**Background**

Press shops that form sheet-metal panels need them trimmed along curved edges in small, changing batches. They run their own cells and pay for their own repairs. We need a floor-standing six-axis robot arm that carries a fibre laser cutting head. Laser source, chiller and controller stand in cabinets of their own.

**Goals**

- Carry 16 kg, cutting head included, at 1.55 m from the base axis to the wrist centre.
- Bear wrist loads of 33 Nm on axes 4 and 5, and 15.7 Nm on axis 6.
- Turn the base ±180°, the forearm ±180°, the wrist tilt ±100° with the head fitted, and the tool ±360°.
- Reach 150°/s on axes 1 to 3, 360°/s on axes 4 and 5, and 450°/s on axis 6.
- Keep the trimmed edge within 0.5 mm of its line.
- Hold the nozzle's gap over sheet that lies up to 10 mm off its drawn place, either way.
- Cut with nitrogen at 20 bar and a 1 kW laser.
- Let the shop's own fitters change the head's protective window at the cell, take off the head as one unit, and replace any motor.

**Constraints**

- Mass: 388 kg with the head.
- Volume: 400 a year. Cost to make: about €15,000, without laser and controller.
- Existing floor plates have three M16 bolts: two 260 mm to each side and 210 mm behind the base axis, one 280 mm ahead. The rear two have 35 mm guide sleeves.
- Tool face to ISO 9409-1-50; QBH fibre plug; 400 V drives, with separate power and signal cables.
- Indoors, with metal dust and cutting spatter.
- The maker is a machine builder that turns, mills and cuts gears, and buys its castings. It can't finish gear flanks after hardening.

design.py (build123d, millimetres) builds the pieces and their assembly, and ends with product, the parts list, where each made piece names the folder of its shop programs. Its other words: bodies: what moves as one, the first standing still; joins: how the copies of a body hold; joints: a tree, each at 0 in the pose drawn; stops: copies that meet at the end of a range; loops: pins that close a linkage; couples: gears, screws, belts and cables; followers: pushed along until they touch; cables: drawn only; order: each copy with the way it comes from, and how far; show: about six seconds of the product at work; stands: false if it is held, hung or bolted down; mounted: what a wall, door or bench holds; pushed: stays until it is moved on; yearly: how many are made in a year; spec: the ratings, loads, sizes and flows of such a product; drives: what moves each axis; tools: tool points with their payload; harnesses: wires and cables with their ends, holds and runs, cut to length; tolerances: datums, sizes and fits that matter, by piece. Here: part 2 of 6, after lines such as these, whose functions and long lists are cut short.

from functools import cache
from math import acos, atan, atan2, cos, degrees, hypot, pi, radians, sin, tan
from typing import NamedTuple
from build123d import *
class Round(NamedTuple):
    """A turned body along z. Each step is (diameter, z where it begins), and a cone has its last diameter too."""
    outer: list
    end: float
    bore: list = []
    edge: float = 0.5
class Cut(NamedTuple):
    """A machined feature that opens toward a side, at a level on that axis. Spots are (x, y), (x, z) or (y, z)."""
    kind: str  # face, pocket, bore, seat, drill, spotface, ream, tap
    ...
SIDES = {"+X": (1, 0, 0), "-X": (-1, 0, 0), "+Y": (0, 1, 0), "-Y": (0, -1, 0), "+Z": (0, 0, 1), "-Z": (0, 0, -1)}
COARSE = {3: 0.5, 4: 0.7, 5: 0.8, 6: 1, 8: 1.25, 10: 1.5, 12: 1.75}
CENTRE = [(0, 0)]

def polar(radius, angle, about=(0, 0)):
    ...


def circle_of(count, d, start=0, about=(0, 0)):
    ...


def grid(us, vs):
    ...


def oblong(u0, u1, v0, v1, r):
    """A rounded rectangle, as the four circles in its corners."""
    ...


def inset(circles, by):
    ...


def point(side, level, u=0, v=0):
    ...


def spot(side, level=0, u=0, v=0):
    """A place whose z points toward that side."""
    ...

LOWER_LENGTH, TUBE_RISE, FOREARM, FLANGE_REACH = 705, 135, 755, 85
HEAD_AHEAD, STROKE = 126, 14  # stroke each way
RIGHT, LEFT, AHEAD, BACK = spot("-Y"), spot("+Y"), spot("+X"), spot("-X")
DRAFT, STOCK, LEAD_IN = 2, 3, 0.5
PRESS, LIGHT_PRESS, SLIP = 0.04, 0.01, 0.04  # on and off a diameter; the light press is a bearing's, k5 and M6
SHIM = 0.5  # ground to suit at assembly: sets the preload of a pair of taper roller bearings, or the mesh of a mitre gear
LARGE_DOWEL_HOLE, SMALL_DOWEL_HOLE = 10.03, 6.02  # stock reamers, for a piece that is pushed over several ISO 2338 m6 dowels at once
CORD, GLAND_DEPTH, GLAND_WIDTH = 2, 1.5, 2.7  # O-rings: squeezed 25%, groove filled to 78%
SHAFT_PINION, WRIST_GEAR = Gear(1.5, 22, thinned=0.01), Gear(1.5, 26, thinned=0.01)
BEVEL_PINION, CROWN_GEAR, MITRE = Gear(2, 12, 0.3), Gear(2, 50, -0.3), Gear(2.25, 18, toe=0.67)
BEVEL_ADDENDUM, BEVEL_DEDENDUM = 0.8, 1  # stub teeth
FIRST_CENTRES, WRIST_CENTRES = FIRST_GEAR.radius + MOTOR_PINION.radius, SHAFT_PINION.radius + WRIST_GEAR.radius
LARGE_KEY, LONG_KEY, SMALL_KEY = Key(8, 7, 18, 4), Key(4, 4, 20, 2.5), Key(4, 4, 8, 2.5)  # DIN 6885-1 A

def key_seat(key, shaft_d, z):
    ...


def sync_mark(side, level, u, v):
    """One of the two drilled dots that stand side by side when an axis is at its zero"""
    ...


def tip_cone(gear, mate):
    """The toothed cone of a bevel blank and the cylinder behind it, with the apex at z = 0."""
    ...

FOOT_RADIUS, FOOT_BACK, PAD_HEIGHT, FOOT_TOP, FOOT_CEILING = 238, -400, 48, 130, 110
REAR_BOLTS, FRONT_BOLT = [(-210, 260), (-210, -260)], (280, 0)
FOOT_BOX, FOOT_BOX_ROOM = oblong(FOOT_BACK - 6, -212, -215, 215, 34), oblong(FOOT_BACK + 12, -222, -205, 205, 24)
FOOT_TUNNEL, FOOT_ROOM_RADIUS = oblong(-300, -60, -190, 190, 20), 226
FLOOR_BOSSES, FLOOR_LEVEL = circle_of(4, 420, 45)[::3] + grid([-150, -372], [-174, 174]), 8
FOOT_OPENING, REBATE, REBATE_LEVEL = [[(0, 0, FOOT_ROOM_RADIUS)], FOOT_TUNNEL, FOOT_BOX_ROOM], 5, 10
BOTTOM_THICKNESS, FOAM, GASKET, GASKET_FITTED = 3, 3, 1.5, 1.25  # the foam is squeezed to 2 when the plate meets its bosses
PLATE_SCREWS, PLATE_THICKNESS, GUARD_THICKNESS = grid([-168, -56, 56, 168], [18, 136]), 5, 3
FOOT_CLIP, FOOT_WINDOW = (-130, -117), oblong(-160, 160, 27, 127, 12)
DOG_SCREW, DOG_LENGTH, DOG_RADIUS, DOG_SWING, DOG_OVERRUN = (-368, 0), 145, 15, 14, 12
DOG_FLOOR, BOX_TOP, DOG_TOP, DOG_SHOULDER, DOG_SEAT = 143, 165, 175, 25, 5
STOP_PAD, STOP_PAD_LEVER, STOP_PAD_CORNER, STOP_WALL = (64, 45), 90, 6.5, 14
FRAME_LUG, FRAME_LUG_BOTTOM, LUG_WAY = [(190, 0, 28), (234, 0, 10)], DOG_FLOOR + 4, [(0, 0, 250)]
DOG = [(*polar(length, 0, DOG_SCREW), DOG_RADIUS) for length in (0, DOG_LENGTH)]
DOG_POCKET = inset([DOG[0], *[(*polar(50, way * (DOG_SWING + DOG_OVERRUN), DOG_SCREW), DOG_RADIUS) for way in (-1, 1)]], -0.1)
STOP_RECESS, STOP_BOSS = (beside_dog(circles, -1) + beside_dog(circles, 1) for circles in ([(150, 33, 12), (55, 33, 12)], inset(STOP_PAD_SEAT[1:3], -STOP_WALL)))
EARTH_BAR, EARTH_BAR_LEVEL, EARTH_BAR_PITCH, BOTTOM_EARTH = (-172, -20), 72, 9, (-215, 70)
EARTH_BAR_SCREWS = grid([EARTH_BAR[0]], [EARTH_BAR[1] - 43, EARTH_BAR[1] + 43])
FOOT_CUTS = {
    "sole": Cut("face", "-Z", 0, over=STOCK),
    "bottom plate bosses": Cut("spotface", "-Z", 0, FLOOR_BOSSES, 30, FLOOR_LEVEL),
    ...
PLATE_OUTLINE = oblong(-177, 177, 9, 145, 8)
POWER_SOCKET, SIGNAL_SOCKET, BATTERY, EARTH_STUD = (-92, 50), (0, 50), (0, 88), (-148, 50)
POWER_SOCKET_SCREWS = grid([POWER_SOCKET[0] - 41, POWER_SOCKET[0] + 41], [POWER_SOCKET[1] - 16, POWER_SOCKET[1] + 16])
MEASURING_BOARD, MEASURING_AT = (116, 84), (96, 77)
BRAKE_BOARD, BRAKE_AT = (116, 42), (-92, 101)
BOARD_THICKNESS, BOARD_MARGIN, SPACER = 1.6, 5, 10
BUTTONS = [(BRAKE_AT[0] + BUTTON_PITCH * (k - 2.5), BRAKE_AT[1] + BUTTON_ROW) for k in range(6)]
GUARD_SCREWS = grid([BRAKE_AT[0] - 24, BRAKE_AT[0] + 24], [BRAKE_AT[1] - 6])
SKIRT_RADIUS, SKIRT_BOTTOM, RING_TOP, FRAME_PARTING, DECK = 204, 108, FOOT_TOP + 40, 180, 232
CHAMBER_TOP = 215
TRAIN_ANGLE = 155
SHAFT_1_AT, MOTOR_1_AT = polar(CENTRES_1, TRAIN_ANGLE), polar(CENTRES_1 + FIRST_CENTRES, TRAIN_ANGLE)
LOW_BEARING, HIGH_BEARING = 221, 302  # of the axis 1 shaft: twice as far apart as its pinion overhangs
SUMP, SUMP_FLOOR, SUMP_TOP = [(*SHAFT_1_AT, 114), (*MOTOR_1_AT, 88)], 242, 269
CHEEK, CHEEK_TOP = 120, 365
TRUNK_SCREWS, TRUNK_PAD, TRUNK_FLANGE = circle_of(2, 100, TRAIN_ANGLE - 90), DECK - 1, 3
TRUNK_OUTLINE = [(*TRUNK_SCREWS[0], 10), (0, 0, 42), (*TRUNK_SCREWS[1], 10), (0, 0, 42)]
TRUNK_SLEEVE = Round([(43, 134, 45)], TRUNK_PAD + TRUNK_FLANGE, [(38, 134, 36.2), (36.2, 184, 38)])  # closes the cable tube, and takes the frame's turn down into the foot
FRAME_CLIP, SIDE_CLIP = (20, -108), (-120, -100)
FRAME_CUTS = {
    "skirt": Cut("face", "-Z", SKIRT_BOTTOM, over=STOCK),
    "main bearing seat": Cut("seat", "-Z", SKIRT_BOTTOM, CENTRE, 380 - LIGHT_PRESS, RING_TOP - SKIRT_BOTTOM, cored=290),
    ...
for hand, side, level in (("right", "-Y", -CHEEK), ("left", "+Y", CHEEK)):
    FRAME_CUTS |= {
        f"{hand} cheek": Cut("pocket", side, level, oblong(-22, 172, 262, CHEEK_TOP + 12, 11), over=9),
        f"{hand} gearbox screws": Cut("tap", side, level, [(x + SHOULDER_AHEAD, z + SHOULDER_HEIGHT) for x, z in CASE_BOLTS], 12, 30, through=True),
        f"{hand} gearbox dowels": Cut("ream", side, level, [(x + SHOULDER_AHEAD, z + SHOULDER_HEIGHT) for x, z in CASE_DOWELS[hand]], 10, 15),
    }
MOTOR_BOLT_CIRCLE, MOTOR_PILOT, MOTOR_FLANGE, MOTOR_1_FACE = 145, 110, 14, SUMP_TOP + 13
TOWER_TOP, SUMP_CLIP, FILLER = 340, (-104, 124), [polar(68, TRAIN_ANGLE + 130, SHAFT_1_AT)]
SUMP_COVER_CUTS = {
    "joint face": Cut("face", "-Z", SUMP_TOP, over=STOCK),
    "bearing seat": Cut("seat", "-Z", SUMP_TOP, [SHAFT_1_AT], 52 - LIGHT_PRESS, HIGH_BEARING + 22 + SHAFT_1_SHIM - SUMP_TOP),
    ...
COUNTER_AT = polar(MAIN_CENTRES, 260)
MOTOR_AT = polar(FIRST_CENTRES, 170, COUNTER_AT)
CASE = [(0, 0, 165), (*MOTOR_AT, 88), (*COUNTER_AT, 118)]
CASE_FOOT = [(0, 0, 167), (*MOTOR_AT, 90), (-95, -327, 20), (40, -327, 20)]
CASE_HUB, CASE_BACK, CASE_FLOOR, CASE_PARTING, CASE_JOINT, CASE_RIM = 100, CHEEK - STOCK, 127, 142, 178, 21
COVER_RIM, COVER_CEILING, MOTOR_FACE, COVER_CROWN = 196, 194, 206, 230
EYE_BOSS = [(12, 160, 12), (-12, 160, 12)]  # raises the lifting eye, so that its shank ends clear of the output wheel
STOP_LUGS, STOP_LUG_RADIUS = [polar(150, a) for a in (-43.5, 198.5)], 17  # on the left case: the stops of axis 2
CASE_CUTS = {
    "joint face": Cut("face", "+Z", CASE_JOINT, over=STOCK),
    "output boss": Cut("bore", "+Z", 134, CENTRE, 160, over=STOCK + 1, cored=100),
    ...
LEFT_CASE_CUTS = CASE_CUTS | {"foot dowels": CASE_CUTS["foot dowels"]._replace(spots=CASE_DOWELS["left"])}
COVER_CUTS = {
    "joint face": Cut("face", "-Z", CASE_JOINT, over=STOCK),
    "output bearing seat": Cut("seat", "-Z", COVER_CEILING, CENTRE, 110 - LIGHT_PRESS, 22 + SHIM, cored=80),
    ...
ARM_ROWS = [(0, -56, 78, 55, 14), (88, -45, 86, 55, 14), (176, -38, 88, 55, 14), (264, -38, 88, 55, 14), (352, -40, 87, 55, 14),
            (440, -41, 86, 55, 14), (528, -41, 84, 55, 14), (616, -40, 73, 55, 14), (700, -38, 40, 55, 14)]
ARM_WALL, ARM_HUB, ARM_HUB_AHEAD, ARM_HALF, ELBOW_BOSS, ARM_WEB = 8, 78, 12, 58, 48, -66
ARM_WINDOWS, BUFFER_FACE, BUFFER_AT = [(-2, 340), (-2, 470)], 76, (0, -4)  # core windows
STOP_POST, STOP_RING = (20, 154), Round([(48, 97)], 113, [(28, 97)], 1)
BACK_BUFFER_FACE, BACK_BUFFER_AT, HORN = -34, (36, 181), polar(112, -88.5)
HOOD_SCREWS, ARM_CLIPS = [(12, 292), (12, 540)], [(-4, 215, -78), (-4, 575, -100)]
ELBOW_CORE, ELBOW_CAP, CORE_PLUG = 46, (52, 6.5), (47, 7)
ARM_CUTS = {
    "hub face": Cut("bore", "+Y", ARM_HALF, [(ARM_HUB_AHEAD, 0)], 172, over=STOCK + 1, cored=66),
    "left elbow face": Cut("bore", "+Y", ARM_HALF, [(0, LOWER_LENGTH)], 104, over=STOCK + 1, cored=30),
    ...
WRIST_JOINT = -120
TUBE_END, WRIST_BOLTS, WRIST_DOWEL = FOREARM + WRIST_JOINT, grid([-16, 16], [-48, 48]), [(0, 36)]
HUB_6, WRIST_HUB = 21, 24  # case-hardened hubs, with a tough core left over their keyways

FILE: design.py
INNER_SHAFT_CUTS = {"rear key seat": key_seat(SMALL_KEY, 12, -100), "front key seat": key_seat(SMALL_KEY, 12, TUBE_END + 24)}
PINION_5 = Round([(28, TUBE_END), (SHAFT_PINION.tip, TUBE_END + 3)], TUBE_END + 16, [(20, TUBE_END)])
PINION_6 = Round([(SHAFT_PINION.tip, TUBE_END + 17), (HUB_6, TUBE_END + 29)], TUBE_END + 32, [(12, TUBE_END + 17)])

# ---------------------------------------------------------------- wrist: from its centre

WRIST_RADIUS, FORK_GAP, FORK_HALF, TILT_HALF, NOSE_END, TILT_RANGE = 67, 34, 62, 32, 62, 120
WRIST_SHAFTS, GEAR_ROOM_FLOOR = grid([-WRIST_CENTRES, WRIST_CENTRES], [0]), -88
GEAR_ROOM, RETAINER_SCREWS = [(WRIST_CENTRES, 0, 24), (0, 0, 28), (-WRIST_CENTRES, 0, 24), (0, 0, 28)], grid([-18, 18], [-20, 20])
SIDE_COVER_SCREWS, PRESSER_SCREWS, CROWN_DOWELS = circle_of(6, 115, 30), circle_of(6, 66, 30), circle_of(2, 25, 90)
CROWN_SCREWS, CAP_SCREWS = [polar(12.5, a) for a in (30, 150, 210, 330)], circle_of(4, 55, 22.5)  # the cap's are driven through the flange, between its tool screws and dowel
TILT_BEARING, TILT_BEARING_OUT, CROWN_WEB, CROWN_BACK = 40, 50, 54.5, 61.5  # from the middle plane
FORK_CUTS = {
    "back face": Cut("face", "-X", WRIST_JOINT - 2.5, over=6),
    "pilot": Cut("seat", "-X", WRIST_JOINT - 2.5, CENTRE, 124, 2.5),
    "gear room": Cut("pocket", "-X", WRIST_JOINT, GEAR_ROOM, depth=GEAR_ROOM_FLOOR - WRIST_JOINT),
    "centre bearing seat": Cut("seat", "-X", GEAR_ROOM_FLOOR, CENTRE, 28 - LIGHT_PRESS, 16),
    "shaft relief": Cut("bore", "-X", GEAR_ROOM_FLOOR + 16, CENTRE, 23, 1),
    "shaft bearing seats": Cut("seat", "-X", GEAR_ROOM_FLOOR, WRIST_SHAFTS, 32 - LIGHT_PRESS, 32),
    "pinion heels": Cut("bore", "-X", GEAR_ROOM_FLOOR + 32, WRIST_SHAFTS, 30, 15),
    "pinion rooms": Cut("spotface", "-X", GEAR_ROOM_FLOOR + 47, WRIST_SHAFTS, 25, 4),
    "retainer screws": Cut("tap", "-X", GEAR_ROOM_FLOOR, RETAINER_SCREWS, 4, 8),
    "screws": Cut("drill", "-X", WRIST_JOINT, WRIST_BOLTS, 9, 37),
    "dowel": Cut("ream", "-X", WRIST_JOINT, WRIST_DOWEL, 6, 11),
    "screw seats": Cut("spotface", "+X", WRIST_JOINT + 36, WRIST_BOLTS, 15, over=30),
    **sync_mark("+X", 64.9, 38, 0),
}
for hand, side, way in (("right", "-Y", -1), ("left", "+Y", 1)):
    FORK_CUTS |= {
        f"{hand} cover face": Cut("bore", side, way * FORK_HALF, CENTRE, 130, over=8),
        f"{hand} wheel room": Cut("bore", side, way * FORK_HALF, CENTRE, 106, 12),
        f"{hand} tooth room": Cut("bore", side, way * TILT_BEARING_OUT, CENTRE, 106, 8, island=72),
        f"{hand} bearing seat": Cut("seat", side, way * TILT_BEARING_OUT, CENTRE, 60 - LIGHT_PRESS, TILT_BEARING_OUT - TILT_BEARING),
        f"{hand} seal seat": Cut("seat", side, way * TILT_BEARING, CENTRE, 52, 7),
        f"{hand} presser screws": Cut("tap", side, way * TILT_BEARING_OUT, PRESSER_SCREWS, 3, 7),
        f"{hand} cover screws": Cut("tap", side, way * FORK_HALF, SIDE_COVER_SCREWS, 4, 9),
    }
SIDE_COVER = Round([(105.8, FORK_HALF - 1), (124, FORK_HALF), (106, 66, 80)], 71, [(102, FORK_HALF - 1), (44, 63), (0, 64.5)])
SIDE_COVER_CUTS = {"screws": Cut("drill", "+Z", 66, SIDE_COVER_SCREWS, 4.5, 5), "oil plug": Cut("tap", "+Z", SIDE_COVER.end, CENTRE, 10, 7, through=True, pitch=1)}
TILT_CUTS = {
    "nose": Cut("face", "+X", NOSE_END, over=STOCK + 2),
    "gear room": Cut("spotface", "+X", NOSE_END, CENTRE, 44, 62),
    "flange bearing seat": Cut("seat", "+X", NOSE_END, CENTRE, 47 - LIGHT_PRESS, 24, cored=44),
    "cap screws": Cut("tap", "+X", NOSE_END, CAP_SCREWS, 3, 9),
    "left face": Cut("face", "+Y", TILT_HALF, over=STOCK),
    "cross bore": Cut("spotface", "+Y", TILT_HALF, CENTRE, 44.2, 26),
    "idler bearing seat": Cut("seat", "+Y", TILT_HALF, CENTRE, 47 - LIGHT_PRESS, 9, cored=44),
    "right face": Cut("face", "-Y", -TILT_HALF, over=STOCK),
    "trunnion pilot": Cut("seat", "-Y", -TILT_HALF, CENTRE, 40, 2),
    "trunnion screws": Cut("tap", "-Y", 2 - TILT_HALF, CROWN_SCREWS, 5, 16),
    "trunnion dowels": Cut("ream", "-Y", 2 - TILT_HALF, CROWN_DOWELS, 6, 11),
    "grease plug seat": Cut("spotface", "-Z", -29, [(12, 0)], 11, over=2),
    "grease plug": Cut("tap", "-Z", -29, [(12, 0)], 8, 9, through=True),
}
WRIST_WHEEL = Round([(WRIST_HUB, 0), (WRIST_GEAR.tip, 3), (WRIST_HUB, 14)], 31, [(15, 0)])
WRIST_SHAFT = Round([*tip_cone(BEVEL_PINION, CROWN_GEAR), (19, 51), (15 + LIGHT_PRESS, 56)], 119)
WRIST_SHAFT_CUTS = {"key seat": key_seat(LONG_KEY, 15, 103.5)}
BEARING_SPACER = Round([(20, 65)], 79, [(15.2, 65)], 0.3)
CROWN_WHEEL = Round(tip_cone(CROWN_GEAR, BEVEL_PINION), CROWN_BACK - WRIST_CENTRES, [(74, tip_cone(CROWN_GEAR, BEVEL_PINION)[0][1]), (12, CROWN_WEB - WRIST_CENTRES)], 0.3)
CROWN_WHEEL_CUTS = {"screws": Cut("drill", "+Z", CROWN_WHEEL.end, CROWN_SCREWS, 5.5, 8), "screw seats": Cut("spotface", "+Z", CROWN_WHEEL.end, CROWN_SCREWS, 9.5, 3.5),
                    "dowels": Cut("ream", "+Z", CROWN_WHEEL.end, CROWN_DOWELS, SMALL_DOWEL_HOLE, 7, through=True)}
# A tilt bearing's inner ring is clamped between its shaft's shoulder and the mesh spacer, and its outer ring under the presser ring.
MESH_SPACER = Round([(42, TILT_BEARING_OUT)], CROWN_WEB, [(12, TILT_BEARING_OUT)], 0.3)
MESH_SPACER_CUTS = {"screws": Cut("drill", "+Z", CROWN_WEB, CROWN_SCREWS, 5.5, 5.5, over=0.2), "pins": Cut("drill", "+Z", CROWN_WEB, CROWN_DOWELS, 6.1, 5.5, over=0.2)}
TRUNNION = Round([(40 - SLIP, TILT_HALF - 2), (40, TILT_HALF + 1), (35 + LIGHT_PRESS, TILT_BEARING), (12 - SLIP, TILT_BEARING_OUT)], 59)
TRUNNION_CUTS = {"screws": Cut("drill", "+Z", TILT_BEARING_OUT, CROWN_SCREWS, 5.5, 21), "dowels": Cut("ream", "+Z", TILT_BEARING_OUT, CROWN_DOWELS, 6, 20, through=True)}
IDLER_SHAFT = Round([(15 + PRESS, 14), (30 + LIGHT_PRESS, 23), (34, TILT_HALF), *TRUNNION.outer[1:]], TRUNNION.end)
IDLER_SHAFT_CUTS = {"screws": Cut("tap", "+Z", TILT_BEARING_OUT, CROWN_SCREWS, 5, 13.5), "dowels": Cut("ream", "+Z", TILT_BEARING_OUT, CROWN_DOWELS, 6, 10), "key seat": key_seat(SMALL_KEY, 15, 18.4)}
MITRE_GEAR = Round([*tip_cone(MITRE, MITRE), (tip_cone(MITRE, MITRE)[1][0], 21, 40)], 23 - SHIM, [(15, tip_cone(MITRE, MITRE)[0][1])], 0.3)
NOSE_CAP = Round([(63, NOSE_END)], 74, [(41, NOSE_END), (47, 68)])
NOSE_CAP_CUTS = {"screws": Cut("drill", "+Z", 74, CAP_SCREWS, 3.4, 13), "screw seats": Cut("spotface", "+Z", 74, CAP_SCREWS, 6, 3), **sync_mark("+X", 31.5, 0, 70)}
TOOL_SCREWS, TOOL_DOWEL, TOOL_PILOT = circle_of(4, 50, 45), [(0, 25)], 31.5
TOOL_FLANGE = Round([(15 + PRESS, 14), (25, 23), (22.5, 35.5), (25, 38.5), (35, NOSE_END), (63, 76)], FLANGE_REACH, [(0, 14), (TOOL_PILOT, 80)])
TOOL_FLANGE_CUTS = {"tool screws": Cut("tap", "+Z", FLANGE_REACH, TOOL_SCREWS, 6, 9, through=True), "dowel": Cut("ream", "+Z", FLANGE_REACH, TOOL_DOWEL, 6, 9, through=True),
                    "driver holes": Cut("drill", "+Z", FLANGE_REACH, CAP_SCREWS, 6, 10), "key seat": key_seat(SMALL_KEY, 15, 18.4), **sync_mark("+X", 31.5, 0, 80)}

# ---------------------------------------------------------------- height slide, from the flange's face

SLIDE_HALF, SLIDE_DEPTH, SLIDE_TOP, SLIDE_BOTTOM, SCREW_AT = 46, 71.5, 45, -70, (40, 0)
SLIDE_BOX = oblong(-SLIDE_HALF, SLIDE_HALF, SLIDE_BOTTOM, SLIDE_TOP, 4)
GUIDE_RODS, LIFT_SCREWS = grid([SCREW_AT[0]], [-25, 25]), circle_of(2, 46, 45, SCREW_AT)
GUIDE_BUSH = Round([(17 + LIGHT_PRESS, 0)], 26, [(10, 0)], 0.3)  # a ball bushing, matched to its rod for 0.005 of preload once it is pressed in
# The box is open at the back, and goes over the tool plate: four screws in its sides free slide and head as one unit.
SLIDE_ROOM, TOOL_PLATE_THICKNESS, SLIDE_SCREWS = oblong(-39, 39, -60, 35, 9), 12, grid([6], [-45, 22])
TOOL_PLATE = inset(SLIDE_ROOM, SLIP - 2)
TOOL_PLATE_CUTS = {
    "screw seats": Cut("spotface", "+X", TOOL_PLATE_THICKNESS, TOOL_SCREWS, 11, 4),
    "flange screws": Cut("drill", "-X", 0, TOOL_SCREWS, 6.6, 13),
    "dowel": Cut("ream", "-X", 0, TOOL_DOWEL, 6, 12, through=True),
    **{f"box screws {side}": Cut("tap", side, (41 - SLIP) * sum(SIDES[side]), SLIDE_SCREWS, 5, 13) for side in ("-Y", "+Y")},
}
# On the box's right side: the height sensor's amplifier, and a cover over the window through which rods and screw are greased.
AMPLIFIER, AMPLIFIER_HEIGHT, AMPLIFIER_SCREWS = oblong(0, 23, -38, 15, 3), 20, grid([17], [-30, 7])
SLIDE_COVER, SLIDE_COVER_SCREWS = oblong(25, 67, -66, 10, 3), grid([29.5, 62.5], [-50, -6])
HEAD_POST, ELBOW_POST = 90, 25  # stand-offs under the two clips of the process lines
SLIDE_CUTS = {
    "room": Cut("pocket", "+X", SLIDE_DEPTH, SLIDE_ROOM, depth=60),
    "plate recess": Cut("pocket", "-X", 0, inset(SLIDE_ROOM, -2), depth=TOOL_PLATE_THICKNESS),
    **{f"plate screws {side}": Cut("drill", side, SLIDE_HALF * sum(SIDES[side]), SLIDE_SCREWS, 5.5, 6) for side in ("-Y", "+Y")},
    "rod holes": Cut("ream", "+Z", SLIDE_TOP, GUIDE_RODS, 9.97, SLIDE_TOP - SLIDE_BOTTOM, through=True),  # a press fit on the 10 h6 rods, warm too
    "motor pilot": Cut("seat", "+Z", SLIDE_TOP, [SCREW_AT], 30, 11),
    "motor screws": Cut("tap", "+Z", SLIDE_TOP, LIFT_SCREWS, 4, 10, through=True),
    "post": Cut("tap", "+Z", SLIDE_TOP, [(17, 29)], 6, 10.5, through=True),
    "grease window": Cut("pocket", "-Y", -SLIDE_HALF, oblong(34, 58, -48, -8, 6.5), depth=7.5),
    "cover screws": Cut("tap", "-Y", -SLIDE_HALF, SLIDE_COVER_SCREWS, 3, 7.5, through=True),
    "amplifier screws": Cut("tap", "-Y", -SLIDE_HALF, AMPLIFIER_SCREWS, 4, 7, through=True),
    "earth screw": Cut("tap", "-Y", -SLIDE_HALF, [(18, -65)], 5, 8),
    "clip screw": Cut("tap", "+Y", SLIDE_HALF, [(20, -30)], 6, 7, through=True),
}
CARRIAGE, CARRIAGE_BACK, HEAD_FLAT, CARRIAGE_TOP = oblong(-36, 36, -46, 21, 6), 18, 50, 21
HEAD_SCREWS = grid([-12.5, 12.5], [-32, 7])
# A shield rides with the head and covers the box over the whole stroke; a felt frame, squeezed by 0.5, wipes it
SHIELD, SHIELD_THICKNESS, WIPER_THICKNESS = oblong(-45, 45, -66 - STROKE, 41 + STROKE, 6), 2, 3
CARRIAGE_FRONT = HEAD_AHEAD - HEAD_FLAT - SHIELD_THICKNESS
CARRIAGE_CUTS = {
    "head screws": Cut("drill", "+X", CARRIAGE_FRONT, HEAD_SCREWS, 5.5, 49),
    "screw seats": Cut("spotface", "-X", CARRIAGE_BACK, HEAD_SCREWS, 9.5, 8),
    "bush seats": Cut("ream", "+Z", CARRIAGE_TOP, GUIDE_RODS, 17, 67, through=True),
    "screw way": Cut("drill", "+Z", CARRIAGE_TOP, [SCREW_AT], 10, 68),
    "nut thread": Cut("tap", "+Z", CARRIAGE_TOP, [SCREW_AT], 16, 20, pitch=1),
}

# ---------------------------------------------------------------- cutting head: z along the beam

HEAD_D, BODY_TOP, CELL_TOP, HOLDER_TOP, NOZZLE_TOP, TIP_END = 108, 28, -48, -112, -190, -266
LENS_D, RING_THREAD, GAS_WAY, SENSOR_AT = 30, 34, [(0, -42)], [(0, -171)]
COLLIMATING_FOCUS, CUTTING_FOCUS, SILICA_INDEX = 75, 200, 1.45
# With the lens carrier in the middle of its travel the focus lies at the tip; each mm of the carrier, one turn, moves it by 7.
FIBRE_END, COLLIMATING_LEVEL, CUTTING_LEVEL, FOCUS_TRAVEL = 115.7, 46, -68, 2
TIE_SCREWS, HOLDER_DOWELS, COLLIMATOR_SCREWS, ADAPTER_SCREWS = grid([-38, 38], [-24, 24]), grid([-36, 36], [0]), circle_of(4, 60, 45), circle_of(4, 43, 45)
HEAD_BODY = Round([(50 - SLIP, CELL_TOP - 3), (HEAD_D, CELL_TOP)], BODY_TOP, [(38, CELL_TOP - 3), (46, BODY_TOP - 3)], 1)
HEAD_BODY_CUTS = {
    "collimator screws": Cut("tap", "+Z", BODY_TOP, COLLIMATOR_SCREWS, 4, 10),
    "gas way": Cut("drill", "+Z", BODY_TOP, GAS_WAY, 6.6, 77),
    "gas port": Cut("tap", "+Z", BODY_TOP, GAS_WAY, 10, 10, pitch=1),
    "tie screws": Cut("tap", "-Z", CELL_TOP, TIE_SCREWS, 6, 16),
    "flat": Cut("face", "-X", -HEAD_FLAT, over=HEAD_D / 2 - HEAD_FLAT),
    "carriage screws": Cut("tap", "-X", -HEAD_FLAT, HEAD_SCREWS, 5, 12),
}
# The protective window lies in a drawer, which one thumb screw frees. The face seal rides up the nozzle holder's lead-in, and then holds window, cushion and drawer
# against the slot's ceiling: the gas pushes the same way, and can't open the gland. At the rated pressure the window bears 12 MPa, a quarter of its strength.
GAS_BAR, WINDOW_THICKNESS, CUSHION, BEAM_WAY, FACE_SEAL, FACE_SQUEEZE = 20, 5, 0.5, 22, 3, 0.4
DRAWER_SOLE, DRAWER_TOP, DRAWER_HEIGHT, DRAWER_FLANGE, DRAWER_SCREW = HOLDER_TOP + 0.1, HOLDER_TOP + 11, 26, 6, [(0, HOLDER_TOP + 18)]
WINDOW_LEVEL = HOLDER_TOP + FACE_SEAL - FACE_SQUEEZE
WINDOW_TOP = WINDOW_LEVEL + WINDOW_THICKNESS
DRAWER = oblong(-19, 19, -19, HEAD_FLAT + DRAWER_FLANGE, 5)
DRAWER_CUTS = {
    "window seat": Cut("bore", "-Z", DRAWER_SOLE, CENTRE, LENS_D + 0.1, WINDOW_TOP + CUSHION - DRAWER_SOLE),
    "beam way": Cut("bore", "-Z", WINDOW_TOP + CUSHION, CENTRE, BEAM_WAY, 3.5),
    "top": Cut("pocket", "+Z", DRAWER_TOP, oblong(-31, 31, -31, HEAD_FLAT, 11), over=DRAWER_SOLE + DRAWER_HEIGHT - DRAWER_TOP),
    "thumb screw": Cut("drill", "+Y", HEAD_FLAT + DRAWER_FLANGE, DRAWER_SCREW, 4.5, 7),
}
LENS_CELL = Round([(HEAD_D, HOLDER_TOP)], CELL_TOP, [(BEAM_WAY, HOLDER_TOP), (LENS_D + 0.1, CUTTING_LEVEL), (RING_THREAD - 1, -64), (RING_THREAD, -62), (50, CELL_TOP - 4)])
LENS_CELL_CUTS = {
    "tie screws and gas way": Cut("drill", "+Z", CELL_TOP, TIE_SCREWS + GAS_WAY, 6.6, 65),
    "gas way seal": Cut("bore", "+Z", CELL_TOP, GAS_WAY, 12, GLAND_DEPTH),
    "drawer slot": Cut("pocket", "-Z", HOLDER_TOP, oblong(-19.1, 19.1, -19.5, 62, 4.5), depth=DRAWER_TOP - HOLDER_TOP),
    "dowels": Cut("ream", "-Z", HOLDER_TOP, HOLDER_DOWELS, 6, 10),
    "shield flat": HEAD_BODY_CUTS["flat"],
    "drawer flat": Cut("face", "+Y", HEAD_FLAT, over=HEAD_D / 2 - HEAD_FLAT),
    "thumb screw": Cut("tap", "+Y", HEAD_FLAT, DRAWER_SCREW, 4, 12),
}
NOZZLE_HOLDER = Round([(50, NOZZLE_TOP, 60), (60, -182), (72, -160, 104), (104, -142), (HEAD_D, -126), (HEAD_D, HOLDER_TOP - 1, HEAD_D - 6)], HOLDER_TOP, [(24, NOZZLE_TOP), (23, -177)], 0.3)
NOZZLE_HOLDER_CUTS = {
    "gas way": Cut("drill", "+Z", HOLDER_TOP, GAS_WAY, 6.6, 9),
    "gas way seal": Cut("bore", "+Z", HOLDER_TOP, GAS_WAY, 12, GLAND_DEPTH),
    "dowels": Cut("ream", "+Z", HOLDER_TOP, HOLDER_DOWELS, 6, 10),
    "tie screws": Cut("drill", "+Z", HOLDER_TOP, TIE_SCREWS, 6.6, 15),
    "screw seats": Cut("spotface", "-Z", HOLDER_TOP - 14, TIE_SCREWS, 11, over=33),
    "socket seat": Cut("spotface", "+Y", 29, SENSOR_AT, 12, over=2),
    "sensor socket": Cut("tap", "+Y", 29, SENSOR_AT, 6, 8),
    "probe way": Cut("drill", "+Y", 29, SENSOR_AT, 5, 19),
    "gas cross way": Cut("drill", "-Y", -HEAD_D / 2, [(0, HOLDER_TOP - 7)], 5, 44),
    "gas plug": Cut("tap", "-Y", -HEAD_D / 2, [(0, HOLDER_TOP - 7)], 6, 8),
}
NOZZLE = Round([(17, -226, 32), (32, -194), (22, NOZZLE_TOP), (24, -187)], -180, [(12, -226), (17, -216)])
# The height signal has a rigid way round the beam: tip, ceramic ring, contact ring, an insulated tube that lines the nozzle, and the socket's spring probe on that tube's collar.
CONTACT_RING = Round([(10.6, -219), (17 + PRESS, -216)], -210, [(8, -219)], 0.3)
SENSOR_SLEEVE = Round([(17 + 2 * PRESS, CONTACT_RING.end), (20, NOZZLE.end)], -178, [(14, CONTACT_RING.end)], 0.3)
SENSOR_TUBE = Round([(14 + 2 * PRESS, CONTACT_RING.end), (19, SENSOR_SLEEVE.end), (19, -169, 16)], -166, [(12, CONTACT_RING.end)], 0.2)
NOZZLE_TIP = Round([(3, TIP_END, 14), (14, -236), (6.4, -232), (8, -230)], -226, [(1.5, TIP_END), (4, -254)], 0.1)
COLLIMATOR = Round([(46 - SLIP, BODY_TOP - 2.5), (68, BODY_TOP), (50, 34)], 120, [(42, BODY_TOP - 2.5), (32, 68), (30, 88), (35, 104)])
ADAPTER_SCREW_LEVEL = 112
COLLIMATOR_CUTS = {"screws": Cut("drill", "-Z", BODY_TOP, COLLIMATOR_SCREWS, 4.5, 7), "cap screws": Cut("tap", "+Z", COLLIMATOR.end, ADAPTER_SCREWS, 3, 7),
                   "focus lock": Cut("tap", "+X", 25, [(0, 80)], 4, 9.5, through=True), "thumb window": Cut("pocket", "+Y", 17, oblong(-26, 26, 44, 56, 4.5), over=8),
                   **{f"centring screw {side}": Cut("tap", side, 25 * sum(SIDES[side]), [(0, ADAPTER_SCREW_LEVEL)], 4, 8, through=True) for side in ("+X", "+Y", "-X", "-Y")}}
# A thumb turns the carrier by its knurled band; it stops on the head body and on the collimator's step.
CARRIER_BOTTOM, CARRIER_KNURL = BODY_TOP - 3 + FOCUS_TRAVEL, (41, 42, 58)
LENS_CARRIER = Round([(42 - SLIP, CARRIER_BOTTOM), CARRIER_KNURL[:2], (42 - SLIP, CARRIER_KNURL[2]), (32 - SLIP, 68 - FOCUS_TRAVEL), (28, 85), (30, 92)], 101,
                     [(RING_THREAD, CARRIER_BOTTOM), (RING_THREAD - 1, 40), (LENS_D + 0.1, 42), (22, COLLIMATING_LEVEL)])
# The cap holds the adapter down by its collar, also while the centring screws move it.
FIBRE_ADAPTER = Round([(34, 104), (27, COLLIMATOR.end)], 126, [(12, 104), (21, 113), (22, 116)])
ADAPTER_CAP = Round([(49, COLLIMATOR.end)], 124, [(28.5, COLLIMATOR.end)], 0.3)
ADAPTER_CAP_CUTS = {"screws": Cut("drill", "+Z", ADAPTER_CAP.end, ADAPTER_SCREWS, 3.4, 5)}
LENS_RING = Round([(RING_THREAD - 2, 0), (RING_THREAD, 3)], 8, [(26, 0)])
LENS_RING_CUTS = {"spanner holes": Cut("drill", "+Z", LENS_RING.end, circle_of(2, 29.5), 1.5, 3)}

# ---------------------------------------------------------------- sketches and features


def tangents(circles):
    """For each circle of an outline (anticlockwise), the angles in degrees at which the outline meets and leaves it."""
    leave = [degrees(atan2(b[1] - a[1], b[0] - a[0]) - acos((a[2] - b[2]) / hypot(b[0] - a[0], b[1] - a[1]))) for a, b in zip(circles, [*circles[1:], circles[0]])]
    return [(leave[k - 1], leave[k - 1] + (leave[k] - leave[k - 1]) % 360) for k in range(len(circles))]


def outline(circles, side="+Z", level=0):
    """The sketch that a string drawn round these circles encloses."""
    with BuildSketch() as sketch:
        if len(circles) == 1:
            with Locations(circles[0][:2]):
                Circle(circles[0][2])
        else:
            arcs = [[polar(r, angle, (u, v)) for angle in (a, (a + b) / 2, b)] for (u, v, r), (a, b) in zip(circles, tangents(circles))]
            with BuildLine():
                for k, arc in enumerate(arcs):
                    Line(arcs[k - 1][2], arc[0])
                    ThreePointArc(*arc)
            make_face()
    return Pos(point(side, level)) * ({"X": Plane.YZ, "Y": Plane.XZ, "Z": Plane.XY}[side[1]] * sketch.face())


def pad(circles, side, start, end, radius=0, draft=DRAFT):
    """A drafted pad that rises toward a side, with a rounded top edge."""
    face = outline(circles, side, start)
    with BuildPart() as part:
        extrude(face if face.normal_at().dot(Vector(SIDES[side])) > 0 else -face, abs(end - start))
        axis = Axis((0, 0, 0), SIDES[side])
        walls = [f for f in part.faces() if abs(f.normal_at().dot(axis.direction)) < 0.5]
        if draft:
            add(part.solid().draft(walls, Plane(point(side, start), z_dir=SIDES[side]), draft), mode=Mode.REPLACE)
        if radius:
            fillet(part.faces().sort_by(axis)[-1].edges(), radius)
    return part.part


def section(corners):
    """A half section through z, from (radius, z) corners; a third number rounds that corner."""
    with BuildSketch() as sketch:
        Polygon(*[c[:2] for c in corners], align=None)
        for r, z, radius in (c for c in corners if len(c) == 3):
            fillet(sketch.vertices().sort_by_distance((r, z, 0))[0], radius)
    return Plane.XZ * sketch.face()


def step_line(steps, end, edge, inside=False):
    """The (radius, z) corners of a row of steps, with a chamfer on each square edge that stands out."""
    spans = [(s[0] / 2, s[1], s[-1 if len(s) == 3 else 0] / 2, z) for s, z in zip(steps, [*(s[1] for s in steps[1:]), end])]
    way, corners = -1 if inside else 1, []
    for k, (r0, z0, r1, z1) in enumerate(spans):
        rise = way * (r0 - spans[k - 1][2]) if k else 9
        fall = way * (r1 - spans[k + 1][0]) if k + 1 < len(spans) else 9
        a, b = (min(edge, 0.6 * h, 0.4 * (z1 - z0)) if h > 0.2 and r0 == r1 > 0 else 0 for h in (rise, fall))
        corners += [(r0 - way * a, z0), (r0, z0 + a), (r1, z1 - b), (r1 - way * b, z1)]
    return [c for k, c in enumerate(corners) if not k or c != corners[k - 1]]


def half_section(body):
    bore = body.bore or [(0, body.outer[0][1])]
    return section(step_line(body.outer, body.end, body.edge) + step_line(bore, body.end, body.edge, True)[::-1])


def half_tooth(gear, r):
    """Half the angle that a 20 degree involute tooth takes at radius r, in degrees."""
    involute = lambda a: tan(a) - a
    pressure = radians(20)
    thickness = gear.module * (pi / 2 + 2 * gear.shift * tan(pressure)) - gear.thinned
    return degrees(thickness / 2 / gear.radius + involute(pressure) - involute(acos(min(1, gear.radius * cos(pressure) / r))))


def thinned_at(gear, z):
    """What is off a tooth's thickness, z from the middle of its face."""
    return gear.thinned - 2 * z * tan(radians(gear.wedge))


def toothed_span(body, gear):
    k = [s[0] for s in body.outer].index(gear.tip)
    return body.outer[k][1], body.outer[k + 1][1] if k + 1 < len(body.outer) else body.end


def hub_section(body, gear):
    """The half section of a gear without its teeth."""
    return half_section(body._replace(outer=[(gear.root - 0.2, s[1]) if s[0] == gear.tip else s for s in body.outer]))


def tooth_outline(gear):
    """All the teeth in one plane, each flank as arcs; one tooth points along x."""
    root, tip = gear.root / 2, gear.tip / 2
    start = max(root, gear.radius * cos(radians(20)))
    radii = [start + (tip - start) * share for share in ((0, 0.5, 1) if gear.teeth > 40 else (0, 0.09, 0.33, 0.65, 1))]
    flanks = [[polar(r, 360 * k / gear.teeth + way * half_tooth(gear, r)) for r in (root, *radii)] for k in range(gear.teeth) for way in (-1, 1)]
    edges = []
    for k, (foot, *flank) in enumerate(flanks):
        arcs = [Edge.make_three_point_arc(*flank[::-1 if k % 2 else 1][i:i + 3]) for i in range(0, len(flank) - 1, 2)]
        if k % 2:
            edges += [Edge.make_line(flanks[k - 1][-1], flank[-1]), *arcs] + ([Edge.make_line(flank[0], foot)] if start > root else [])
        else:
            edges += [Edge.make_line(flanks[k - 1][0], foot)] + ([Edge.make_line(foot, flank[0])] if start > root else []) + arcs
    return Wire(edges)


def spur_teeth(body, gear):
    """The toothed rim of the step that has the gear's tip diameter."""
    z0, z1 = toothed_span(body, gear)
    inside = gear.root / 2 - 0.8
    if not gear.wedge:
        return Solid.extrude(Pos(0, 0, z0) * Face(tooth_outline(gear), [Wire.make_circle(inside)]), (0, 0, z1 - z0))
    ends = [Pos(0, 0, z) * tooth_outline(gear._replace(thinned=thinned_at(gear, z - (z0 + z1) / 2))) for z in (z0, z1)]
    with BuildPart(mode=Mode.PRIVATE) as rim:
        add(Solid.make_loft(ends, ruled=True), clean=False)
        add(Pos(0, 0, z0 - 1) * Solid.make_cylinder(inside, z1 - z0 + 2), mode=Mode.SUBTRACT, clean=False)
    return rim.part


def bevel_flanks(gear, mate):
    """The two flanks of the gap that lies along x, root to tip, on the back cone; every flank line runs to the apex."""
    cone = atan(gear.teeth / mate.teeth)
    teeth, radius = gear.teeth / cos(cone), gear.radius / cos(cone)
    radii = [radius + gear.module * (gear.shift - BEVEL_DEDENDUM + h) for h in (0, 0.5, 1, 1.5, 2)]
    flat = [[polar(r, way * (180 / teeth - half_tooth(gear._replace(teeth=teeth), r))) for r in radii] for way in (-1, 1)]
    return [[Vector(gear.radius + (u - radius) * cos(cone), v, mate.radius - (u - radius) * sin(cone)) for u, v in flank] for flank in flat]


def cut_bevel_teeth(gear, mate):
    ends = []
    for share in (0.5, 1.2):
        a, b = ([p * share for p in flank] for flank in bevel_flanks(gear, mate))
        ends.append(Wire([Edge.make_spline(a), Edge.make_line(a[-1], b[-1]), Edge.make_spline(b[::-1]), Edge.make_line(b[0], a[0])]))
    with PolarLocations(0, gear.teeth, 180 / gear.teeth):
        add(Solid.make_loft(ends, ruled=True), mode=Mode.SUBTRACT, clean=False)


def keyway_reach(key, bore_d):
    return bore_d / 2 - key.depth + key.height + 0.3


def cut_keyway(key, body):
    with Locations((0, 0, body.outer[0][1])):
        Box(keyway_reach(key, body.bore[0][0]), key.width, body.end - body.outer[0][1], align=(Align.MIN, Align.CENTER, Align.MIN), mode=Mode.SUBTRACT)

def pilot_hole(cut):
    """Diameter and depth of the drilled hole of a feature."""
    if cut.kind == "tap":
        pitch = cut.pitch or COARSE[cut.d]
        return round(cut.d - pitch + 0.01, 1), cut.depth + 3 * pitch
    return (round(cut.d - 0.2, 1), cut.depth + 2) if cut.kind == "ream" else (cut.d, cut.depth)


def machine(cuts):
    """Takes the faces, pockets, seats and holes of a list from the part that is being built."""
    holes = []
    for cut in cuts.values():
        way, r, top = SIDES[cut.side], cut.d / 2, cut.over
        if cut.kind in ("face", "pocket"):
            circles = cut.spots if cut.kind == "pocket" else [(0, 0, 1500)]
            extrude(outline(circles, cut.side, cut.floor), cut.depth + top + (cut.kind == "face"), dir=way, mode=Mode.SUBTRACT)
            continue
        if cut.island:
            boss = cut.island / 2
            corners = [(boss, -cut.depth), (r, -cut.depth), (r, 0), (boss - LEAD_IN, 0), (boss, -LEAD_IN)]
        elif cut.kind == "seat" and not top:
            corners = [(0, -cut.depth), (r, -cut.depth), (r, -LEAD_IN), (r + LEAD_IN, 0), (0, 0)]
        elif cut.kind in ("seat", "bore", "spotface") or cut.through:
            corners = [(0, -cut.depth), (r, -cut.depth), (r, top), (0, top)]
        else:
            d, depth = pilot_hole(cut)
            neck = [(d / 2, -depth), (d / 2, -cut.depth)] if cut.kind != "drill" else []
            corners = [(0, -depth - d / 2 * tan(radians(20))), *neck, (r, -cut.depth), (r, top), (0, top)]
        hole = Solid.revolve(section(corners), 360, Axis.Z)
        holes += [spot(cut.side, cut.level, *s) * hole for s in cut.spots]
    if holes:
        add(holes, mode=Mode.SUBTRACT)


def blend(part, radius, chosen=lambda middle: True):
    """Fillets the inside corners of a casting."""
    normals, solid = {}, part.solid()
    for face in solid.faces():
        for edge in face.edges():
            normals.setdefault(edge, []).append(face.normal_at(edge @ 0.5))
    corners = [(edge, (n[0] - n[1]).normalized()) for edge, n in normals.items() if len(n) == 2 and n[0].dot(n[1]) < 0.95 and chosen(edge @ 0.5)]
    fillet([edge for edge, across in corners if solid.is_inside(edge @ 0.5 + 0.2 * across)], radius)


def beam(rows, wall=0):
    """A smooth loft along z through rounded sections, drafted both ways from y = 0."""
    faces = []
    for z, back, front, half, radius in rows:
        back, front, half = back + wall, front - wall, half - wall
        lean = half * tan(radians(DRAFT))
        with BuildSketch(Plane.XY.offset(z)) as sketch:
            Polygon((front, 0), (front - lean, half), (back + lean, half), (back, 0), (back + lean, -half), (front - lean, -half), align=None)
            fillet([v for v in sketch.vertices() if abs(v.Y) > 1], radius - wall)
        faces.append(sketch.sketch.face())
    return Solid.make_loft([f.outer_wire() for f in faces])


def barrel(radius, half, edge):
    """The half section of a boss that is drafted both ways from its middle."""
    r = radius - half * tan(radians(DRAFT))
    return section([(0, -half), (r, -half, edge), (radius, 0), (r, half, edge), (0, half)])


# ---------------------------------------------------------------- foot


@cache
def foot_outside():
    with BuildPart() as part:
        revolve(section([(0, -STOCK), (FOOT_RADIUS, -STOCK), (FOOT_RADIUS - 3, 72, 18), (206, 102, 20), (175, 102, 3), (174, FOOT_TOP + 7), (0, FOOT_TOP + 7)]), Axis.Z)
        add(pad([(-60, 0, 216), (*REAR_BOLTS[0], 40), (-300, 180, 30), (-300, -180, 30), (*REAR_BOLTS[1], 40)], "+Z", -STOCK, PAD_HEIGHT + 2, 8))
        add(pad([(*FRONT_BOLT, 40), (190, 0, 56)], "+Z", -STOCK, PAD_HEIGHT + 2, 8))
        add(pad(inset(FOOT_TUNNEL, -10), "+Z", -STOCK, 99, 16))
        add(pad(FOOT_BOX, "+Z", -STOCK, BOX_TOP, 16, draft=1.3))
        add(pad(STOP_BOSS, "+Z", BOX_TOP - 1, DOG_TOP, 3))
        blend(part, 5)
        add(pad(inset(STOP_RECESS, -1.5), "-Z", DOG_TOP, DOG_FLOOR + STOCK, 3), mode=Mode.SUBTRACT)
        add(pad(LUG_WAY, "-Z", DOG_TOP, DOG_FLOOR - 2, 3), mode=Mode.SUBTRACT)
    return part.part


@cache
def foot_room():
    with BuildPart() as part:
        add(pad(FOOT_BOX_ROOM, "+Z", -STOCK, 155, 8, draft=1.5))
        for circles in (inset(DOG_POCKET, -STOP_WALL), inset(STOP_RECESS, -STOP_WALL), STOP_BOSS, inset(LUG_WAY, -10)):
            add(pad(circles, "-Z", BOX_TOP, DOG_FLOOR - STOP_WALL, 5), mode=Mode.SUBTRACT)
        add(pad([(*DOG_SCREW, 14)], "-Z", DOG_FLOOR, FOOT_CUTS["dog screw"].floor, 3), mode=Mode.SUBTRACT)
        revolve(section([(0, -STOCK), (FOOT_ROOM_RADIUS, -STOCK), (FOOT_ROOM_RADIUS - 3, 68, 10), (201, 91, 10), (150, 91, 5), (148, FOOT_CEILING - 2, 5),
                         (25, FOOT_CEILING - 2), (24.5, FOOT_TOP + 7), (0, FOOT_TOP + 7)]), Axis.Z)
        add(pad(FOOT_TUNNEL, "+Z", -STOCK, 89, 8))
        for circles in FOOT_OPENING:
            add(pad(inset(circles, -REBATE), "+Z", -STOCK, REBATE_LEVEL))
        for x, y in FLOOR_BOSSES:
            add(pad([(x, y, 12), (1.1 * x, 1.2 * y, 16)], "+Z", REBATE_LEVEL, 160, draft=-DRAFT), mode=Mode.SUBTRACT)
            add(pad([(x, y, 10)], "-Z", REBATE_LEVEL, FLOOR_LEVEL - STOCK), mode=Mode.SUBTRACT)
        add(pad([(*at, 8) for at in EARTH_BAR_SCREWS], "-Z", 95, EARTH_BAR_LEVEL - STOCK), mode=Mode.SUBTRACT)
        add(pad([(*FOOT_CLIP, 11)], "-Z", 95, 60), mode=Mode.SUBTRACT)
        extrude(outline(FOOT_WINDOW, "+X", FOOT_BACK - 8), 26)
    return part.part


def make_foot():
    with BuildPart() as part:
        add(foot_outside())
        add(foot_room(), mode=Mode.SUBTRACT)
        machine(FOOT_CUTS)
    return part.part


def foot_opening(wider):
    with BuildSketch() as sketch:
        add([outline(inset(circles, -wider)) for circles in FOOT_OPENING])
    return sketch.sketch


def make_bottom_plate():
    with BuildPart() as part:
        with BuildSketch():
            add(foot_opening(REBATE - 1.5))
            with Locations(*FLOOR_BOSSES):
                Circle(2.75, mode=Mode.SUBTRACT)
            with Locations(BOTTOM_EARTH):
                Circle(2.5, mode=Mode.SUBTRACT)
        extrude(amount=BOTTOM_THICKNESS)
    return part.part


def make_bottom_gasket():
    with BuildPart() as part:
        with BuildSketch():
            add(foot_opening(REBATE - 1.5))
            add(foot_opening(-4), mode=Mode.SUBTRACT)
        extrude(amount=FOAM)
    return part.part


def make_plate_gasket():
    with BuildPart() as part:
        with BuildSketch():
            add(outline(PLATE_OUTLINE))
            add(outline(FOOT_WINDOW), mode=Mode.SUBTRACT)
            with Locations(*PLATE_SCREWS):
                Circle(2.75, mode=Mode.SUBTRACT)
        extrude(amount=GASKET)
    return part.part


DOG_EYE = DOG_FLOOR - DOG_SEAT + DOG_SHOULDER - 0.3
DOG_CUTS = {"shelf": Cut("pocket", "+Z", DOG_TOP, oblong(DOG_SCREW[0] - 28, DOG_SCREW[0] + 15, -28, 28, 11), depth=DOG_TOP - DOG_EYE),
            "pivot": Cut("drill", "+Z", DOG_EYE, [DOG_SCREW], 16.3, DOG_EYE - DOG_FLOOR + 0.3)}


def make_stop_dog():
    with BuildPart() as part:
        extrude(outline(DOG, "+Z", DOG_FLOOR), DOG_TOP - DOG_FLOOR)
        machine(DOG_CUTS)
    return part.part


def make_stop_pad():  # polyurethane of 60 Shore D
    with BuildPart() as part:
        with BuildSketch():
            RectangleRounded(*STOP_PAD, STOP_PAD_CORNER)
        extrude(amount=DOG_TOP - DOG_FLOOR)
    return part.part


def board_holes(size, at=(0, 0)):
    return grid(*[[middle - length / 2 + BOARD_MARGIN, middle + length / 2 - BOARD_MARGIN] for middle, length in zip(at, size)])


BOARD_POSTS = board_holes(MEASURING_BOARD, MEASURING_AT) + board_holes(BRAKE_BOARD, BRAKE_AT)
BATTERY_SCREW = (BATTERY[0], BATTERY[1] + 23)
PLATE_TAPS = {3: BOARD_POSTS, 4: POWER_SOCKET_SCREWS + GUARD_SCREWS, 5: [EARTH_STUD, BATTERY_SCREW]}


def make_connector_plate():
    with BuildPart() as part:
        with BuildSketch():
            add(outline(PLATE_OUTLINE))
            with Locations(POWER_SOCKET):
                RectangleRounded(68, 35, 3, mode=Mode.SUBTRACT)
            for d, spots in ({20.2: [SIGNAL_SOCKET], 10: BUTTONS, 5.5: PLATE_SCREWS} | PLATE_TAPS).items():
                with Locations(*spots):
                    Circle(d / 2, mode=Mode.SUBTRACT)
        extrude(amount=PLATE_THICKNESS)
    return part.part


def make_button_guard():
    with BuildPart() as part:
        with BuildSketch():
            with Locations((BRAKE_AT[0], BRAKE_AT[1] + 4)):
                RectangleRounded(102, 32, 4)
            for d, spots in {12.5: BUTTONS, 4.5: GUARD_SCREWS}.items():
                with Locations(*spots):
                    Circle(d / 2, mode=Mode.SUBTRACT)
        extrude(amount=GUARD_THICKNESS)
    return part.part


def bare_board(size):
    with BuildPart() as part:
        with BuildSketch():
            Rectangle(*size)
            with Locations(*board_holes(size)):
                Circle(1.6, mode=Mode.SUBTRACT)
        extrude(amount=BOARD_THICKNESS)
    return part.part


def make_measuring_board():
    return bare_board(MEASURING_BOARD)


def make_brake_board():
    return bare_board(BRAKE_BOARD)


# ---------------------------------------------------------------- frame


@cache
def frame_outside():
    with BuildPart() as part:
        revolve(section([(0, SKIRT_BOTTOM - STOCK), (SKIRT_RADIUS - 3, SKIRT_BOTTOM - STOCK), (SKIRT_RADIUS, FRAME_PARTING), (SKIRT_RADIUS - 1, FRAME_PARTING + 16, 16), (166, DECK, 24), (0, DECK)]), Axis.Z)
        with BuildPart():
            add(pad([(136, -106, 22), (20, 0, 176), (136, 106, 22), (8, 106, 22), (8, -106, 22)], "+Z", FRAME_PARTING + 2, CHEEK_TOP + STOCK, 8, draft=1.5))
            add(pad([(134, -70, 24), (20, 0, 156), (134, 70, 24), (-140, 70, 24), (-140, -70, 24)], "-Z", CHEEK_TOP + STOCK, FRAME_PARTING), mode=Mode.SUBTRACT)
        add(pad(inset(SUMP, -3), "+Z", FRAME_PARTING, SUMP_TOP + STOCK))
        add(pad([(*SIDE_CLIP, 13)], "+Z", DECK - 10, SUMP_TOP + STOCK))
        add(pad([(*SHAFT_1_AT, 97), (*MOTOR_1_AT, 58)], "-Z", SUMP_TOP + STOCK, SUMP_FLOOR, 3), mode=Mode.SUBTRACT)
        blend(part, 5, lambda middle: middle.Z > FRAME_PARTING + 0.5)
        add([pad(FRAME_LUG, "+Z", FRAME_PARTING, FRAME_PARTING + 16, 3), pad(FRAME_LUG, "-Z", FRAME_PARTING, FRAME_LUG_BOTTOM, 1)])
    return part.part


@cache
def frame_room():
    with BuildPart() as part:
        add(pad(inset(SUMP, 9), "+Z", FRAME_PARTING, SUMP_FLOOR - 11, 6))
        add(pad([(0, 0, SKIRT_RADIUS + 2)], "+Z", FRAME_PARTING, SUMP_FLOOR, draft=-DRAFT), mode=Mode.SUBTRACT)
        revolve(section([(0, SKIRT_BOTTOM - STOCK), (187, SKIRT_BOTTOM - STOCK), (185, RING_TOP - STOCK, 3), (151, RING_TOP - STOCK), (149, CHAMBER_TOP, 10),
                         (34.5, CHAMBER_TOP), (34, DECK), (0, DECK)]), Axis.Z)
    return part.part


def make_frame():
    with BuildPart() as part:
        add(frame_outside())
        add(frame_room(), mode=Mode.SUBTRACT)
        machine(FRAME_CUTS)
    return part.part


@cache
def sump_cover_casting():
    with BuildPart() as part:
        add(pad(SUMP, "+Z", SUMP_TOP - STOCK, MOTOR_1_FACE + 2, 3))
        add(pad([(*SHAFT_1_AT, 33.5)], "+Z", SUMP_TOP, TOWER_TOP + 2, 5, draft=1.2))
        add(pad([(*polar(42, TRAIN_ANGLE + a, SHAFT_1_AT), 7) for a in (-90, 90)], "+Z", SUMP_TOP, HIGH_BEARING + 22, 3))
        blend(part, 5)
    return part.part


def make_sump_cover():
    with BuildPart() as part:
        add(sump_cover_casting())
        machine(SUMP_COVER_CUTS)
    return part.part


def make_trunk_sleeve():
    with BuildPart() as part:
        with BuildSketch(Plane.XY.offset(TRUNK_PAD)):
            add(outline(TRUNK_OUTLINE))
            Circle(21, mode=Mode.SUBTRACT)
            with Locations(*TRUNK_SCREWS):
                Circle(2.75, mode=Mode.SUBTRACT)
        extrude(amount=TRUNK_FLANGE)
        revolve(half_section(TRUNK_SLEEVE), Axis.Z)
    return part.part


# ---------------------------------------------------------------- side gearboxes


@cache
def gear_case_room():
    with BuildPart() as part:
        add(pad(inset(CASE, CASE_RIM), "-Z", CASE_JOINT + STOCK, CASE_FLOOR, 5))
        add(pad([(0, 0, 76)], "+Z", CASE_FLOOR - 1, 137), mode=Mode.SUBTRACT)
        add(pad([(0, 0, 52)], "-Z", 140, CASE_HUB - STOCK))
    return part.part


@cache
def gear_case_outside(hand):
    with BuildPart() as part:
        add(pad([CASE_FOOT[0], *inset(EYE_BOSS, -2), *CASE_FOOT], "-Z", CASE_PARTING, CASE_BACK, 8))
        add(pad(inset([CASE[0], *EYE_BOSS, *CASE], -1), "+Z", CASE_PARTING, CASE_JOINT + STOCK))
        revolve(section([(0, CASE_HUB - STOCK), (70, CASE_HUB - STOCK), (130, CASE_BACK + 1), (0, CASE_BACK + 1)]), Axis.Z)
        add(pad([(*COUNTER_AT, 34)], "-Z", CASE_BACK + 2, CASE_HUB + 1, 5))
        blend(part, 5, lambda middle: middle.Z < CHEEK)
        if hand < 0:
            add([pad([(*at, STOP_LUG_RADIUS)], "-Z", CASE_BACK + 2, CASE_HUB - STOCK) for at in STOP_LUGS])
            blend(part, 2.5, lambda middle: abs(middle.Z - CASE_BACK) < 0.1)
    return part.part


def machined_gear_case(hand):
    with BuildPart() as part:
        add(gear_case_outside(hand))
        add(gear_case_room(), mode=Mode.SUBTRACT)
        machine(CASE_CUTS if hand > 0 else LEFT_CASE_CUTS)
    return part.part


def make_right_gear_case():
    return machined_gear_case(1)


def make_left_gear_case():
    with BuildPart() as part:
        mirror(machined_gear_case(-1), Plane.XZ)
    return part.part


@cache
def gear_cover_outside():
    with BuildPart() as part:
        add(pad(CASE, "+Z", CASE_JOINT - STOCK, COVER_RIM, 4))
        add(pad(inset(CASE, CASE_RIM - 3), "+Z", COVER_RIM - 2, 203, 5, draft=25))
        blend(part, 5)
        revolve(section([(0, 200), (112, 200), (62, COVER_CROWN - 2, 40), (0, COVER_CROWN)]), Axis.Z)
        add(pad([(*COUNTER_AT, 33), (0, 0, 30)], "+Z", 198, 221, 8, draft=5))
        blend(part, 6)
        add(pad(oblong(MOTOR_AT[0] - 66, MOTOR_AT[0] + 66, MOTOR_AT[1] - 66, MOTOR_AT[1] + 66, 22), "+Z", 186, MOTOR_FACE + STOCK))
    return part.part


@cache
def gear_cover_room():
    with BuildPart() as part:
        add(pad(inset(CASE, CASE_RIM + 3), "+Z", CASE_JOINT - STOCK, COVER_CEILING, 3))
        add(pad([(*COUNTER_AT, 97)], "+Z", CASE_JOINT - STOCK, COVER_CEILING - 1))
        add(pad([(0, 0, 51)], "+Z", COVER_CEILING - 1, 219, 3))
    return part.part


@cache
def make_right_gear_cover():
    with BuildPart() as part:
        add(gear_cover_outside())
        add(gear_cover_room(), mode=Mode.SUBTRACT)
        machine(COVER_CUTS)
    return part.part


def make_left_gear_cover():
    with BuildPart() as part:
        mirror(make_right_gear_cover(), Plane.XZ)
    return part.part


# ---------------------------------------------------------------- lower arm, crank and tie rod


@cache
def lower_arm_outside():
    with BuildPart() as part:
        add(beam(ARM_ROWS))
        revolve(Pos(ARM_HUB_AHEAD, 0, 0) * LEFT * barrel(ARM_HUB, ARM_HALF + STOCK, 4), Axis((ARM_HUB_AHEAD, 0, 0), (0, 1, 0)))
        revolve(Pos(0, 0, LOWER_LENGTH) * LEFT * barrel(ELBOW_BOSS, ARM_HALF + STOCK, 4), Axis((0, 0, LOWER_LENGTH), (0, 1, 0)))
        add(pad([(0, 0, 58)], "-Y", -50, -96 - STOCK))
        for at in HOOD_SCREWS:
            add(pad([(*at, 12)], "-Y", -50, -ARM_HALF - STOCK))
        for x, z, y in ARM_CLIPS:
            add(pad([(x, z, 11)], "-Y", -50, y - STOCK))
        add(pad([(*STOP_POST, 22)], "+Y", 50, STOP_RING.end + STOCK))
        blend(part, 5)
    return part.part


@cache
def lower_arm_room():
    with BuildPart() as part:
        add(beam(ARM_ROWS, ARM_WALL))
        for z, r, inner in ((0, 64, 26), (LOWER_LENGTH, 42, 21)):
            for way in (-1, 1):
                extrude(outline([(0, z, r)], "+Y", way * inner), 35, dir=(0, way, 0), mode=Mode.SUBTRACT)
        add(pad([(*STOP_POST, 36)], "-Y", 50, 41, 4), mode=Mode.SUBTRACT)
        add(pad([(*BACK_BUFFER_AT, 20)], "+X", -40, -10, 4), mode=Mode.SUBTRACT)
        add(pad(oblong(-60, 60, -20, 42, 10), "-X", 80, 52, 4), mode=Mode.SUBTRACT)
        extrude(outline([(0, 0, 48)], "+Y", ARM_WEB + 2), ARM_HALF + STOCK - ARM_WEB - 2, dir=(0, 1, 0))
        extrude(outline([(0, LOWER_LENGTH, ELBOW_CORE / 2)], "+Y"), ARM_HALF + STOCK, both=True)
        for at in ARM_WINDOWS:
            extrude(outline([(*at, 22)], "+Y", -40), 18, dir=(0, -1, 0))
    return part.part


def make_lower_arm():
    with BuildPart() as part:
        add(lower_arm_outside())
        add(lower_arm_room(), mode=Mode.SUBTRACT)
        machine(ARM_CUTS)
    return part.part
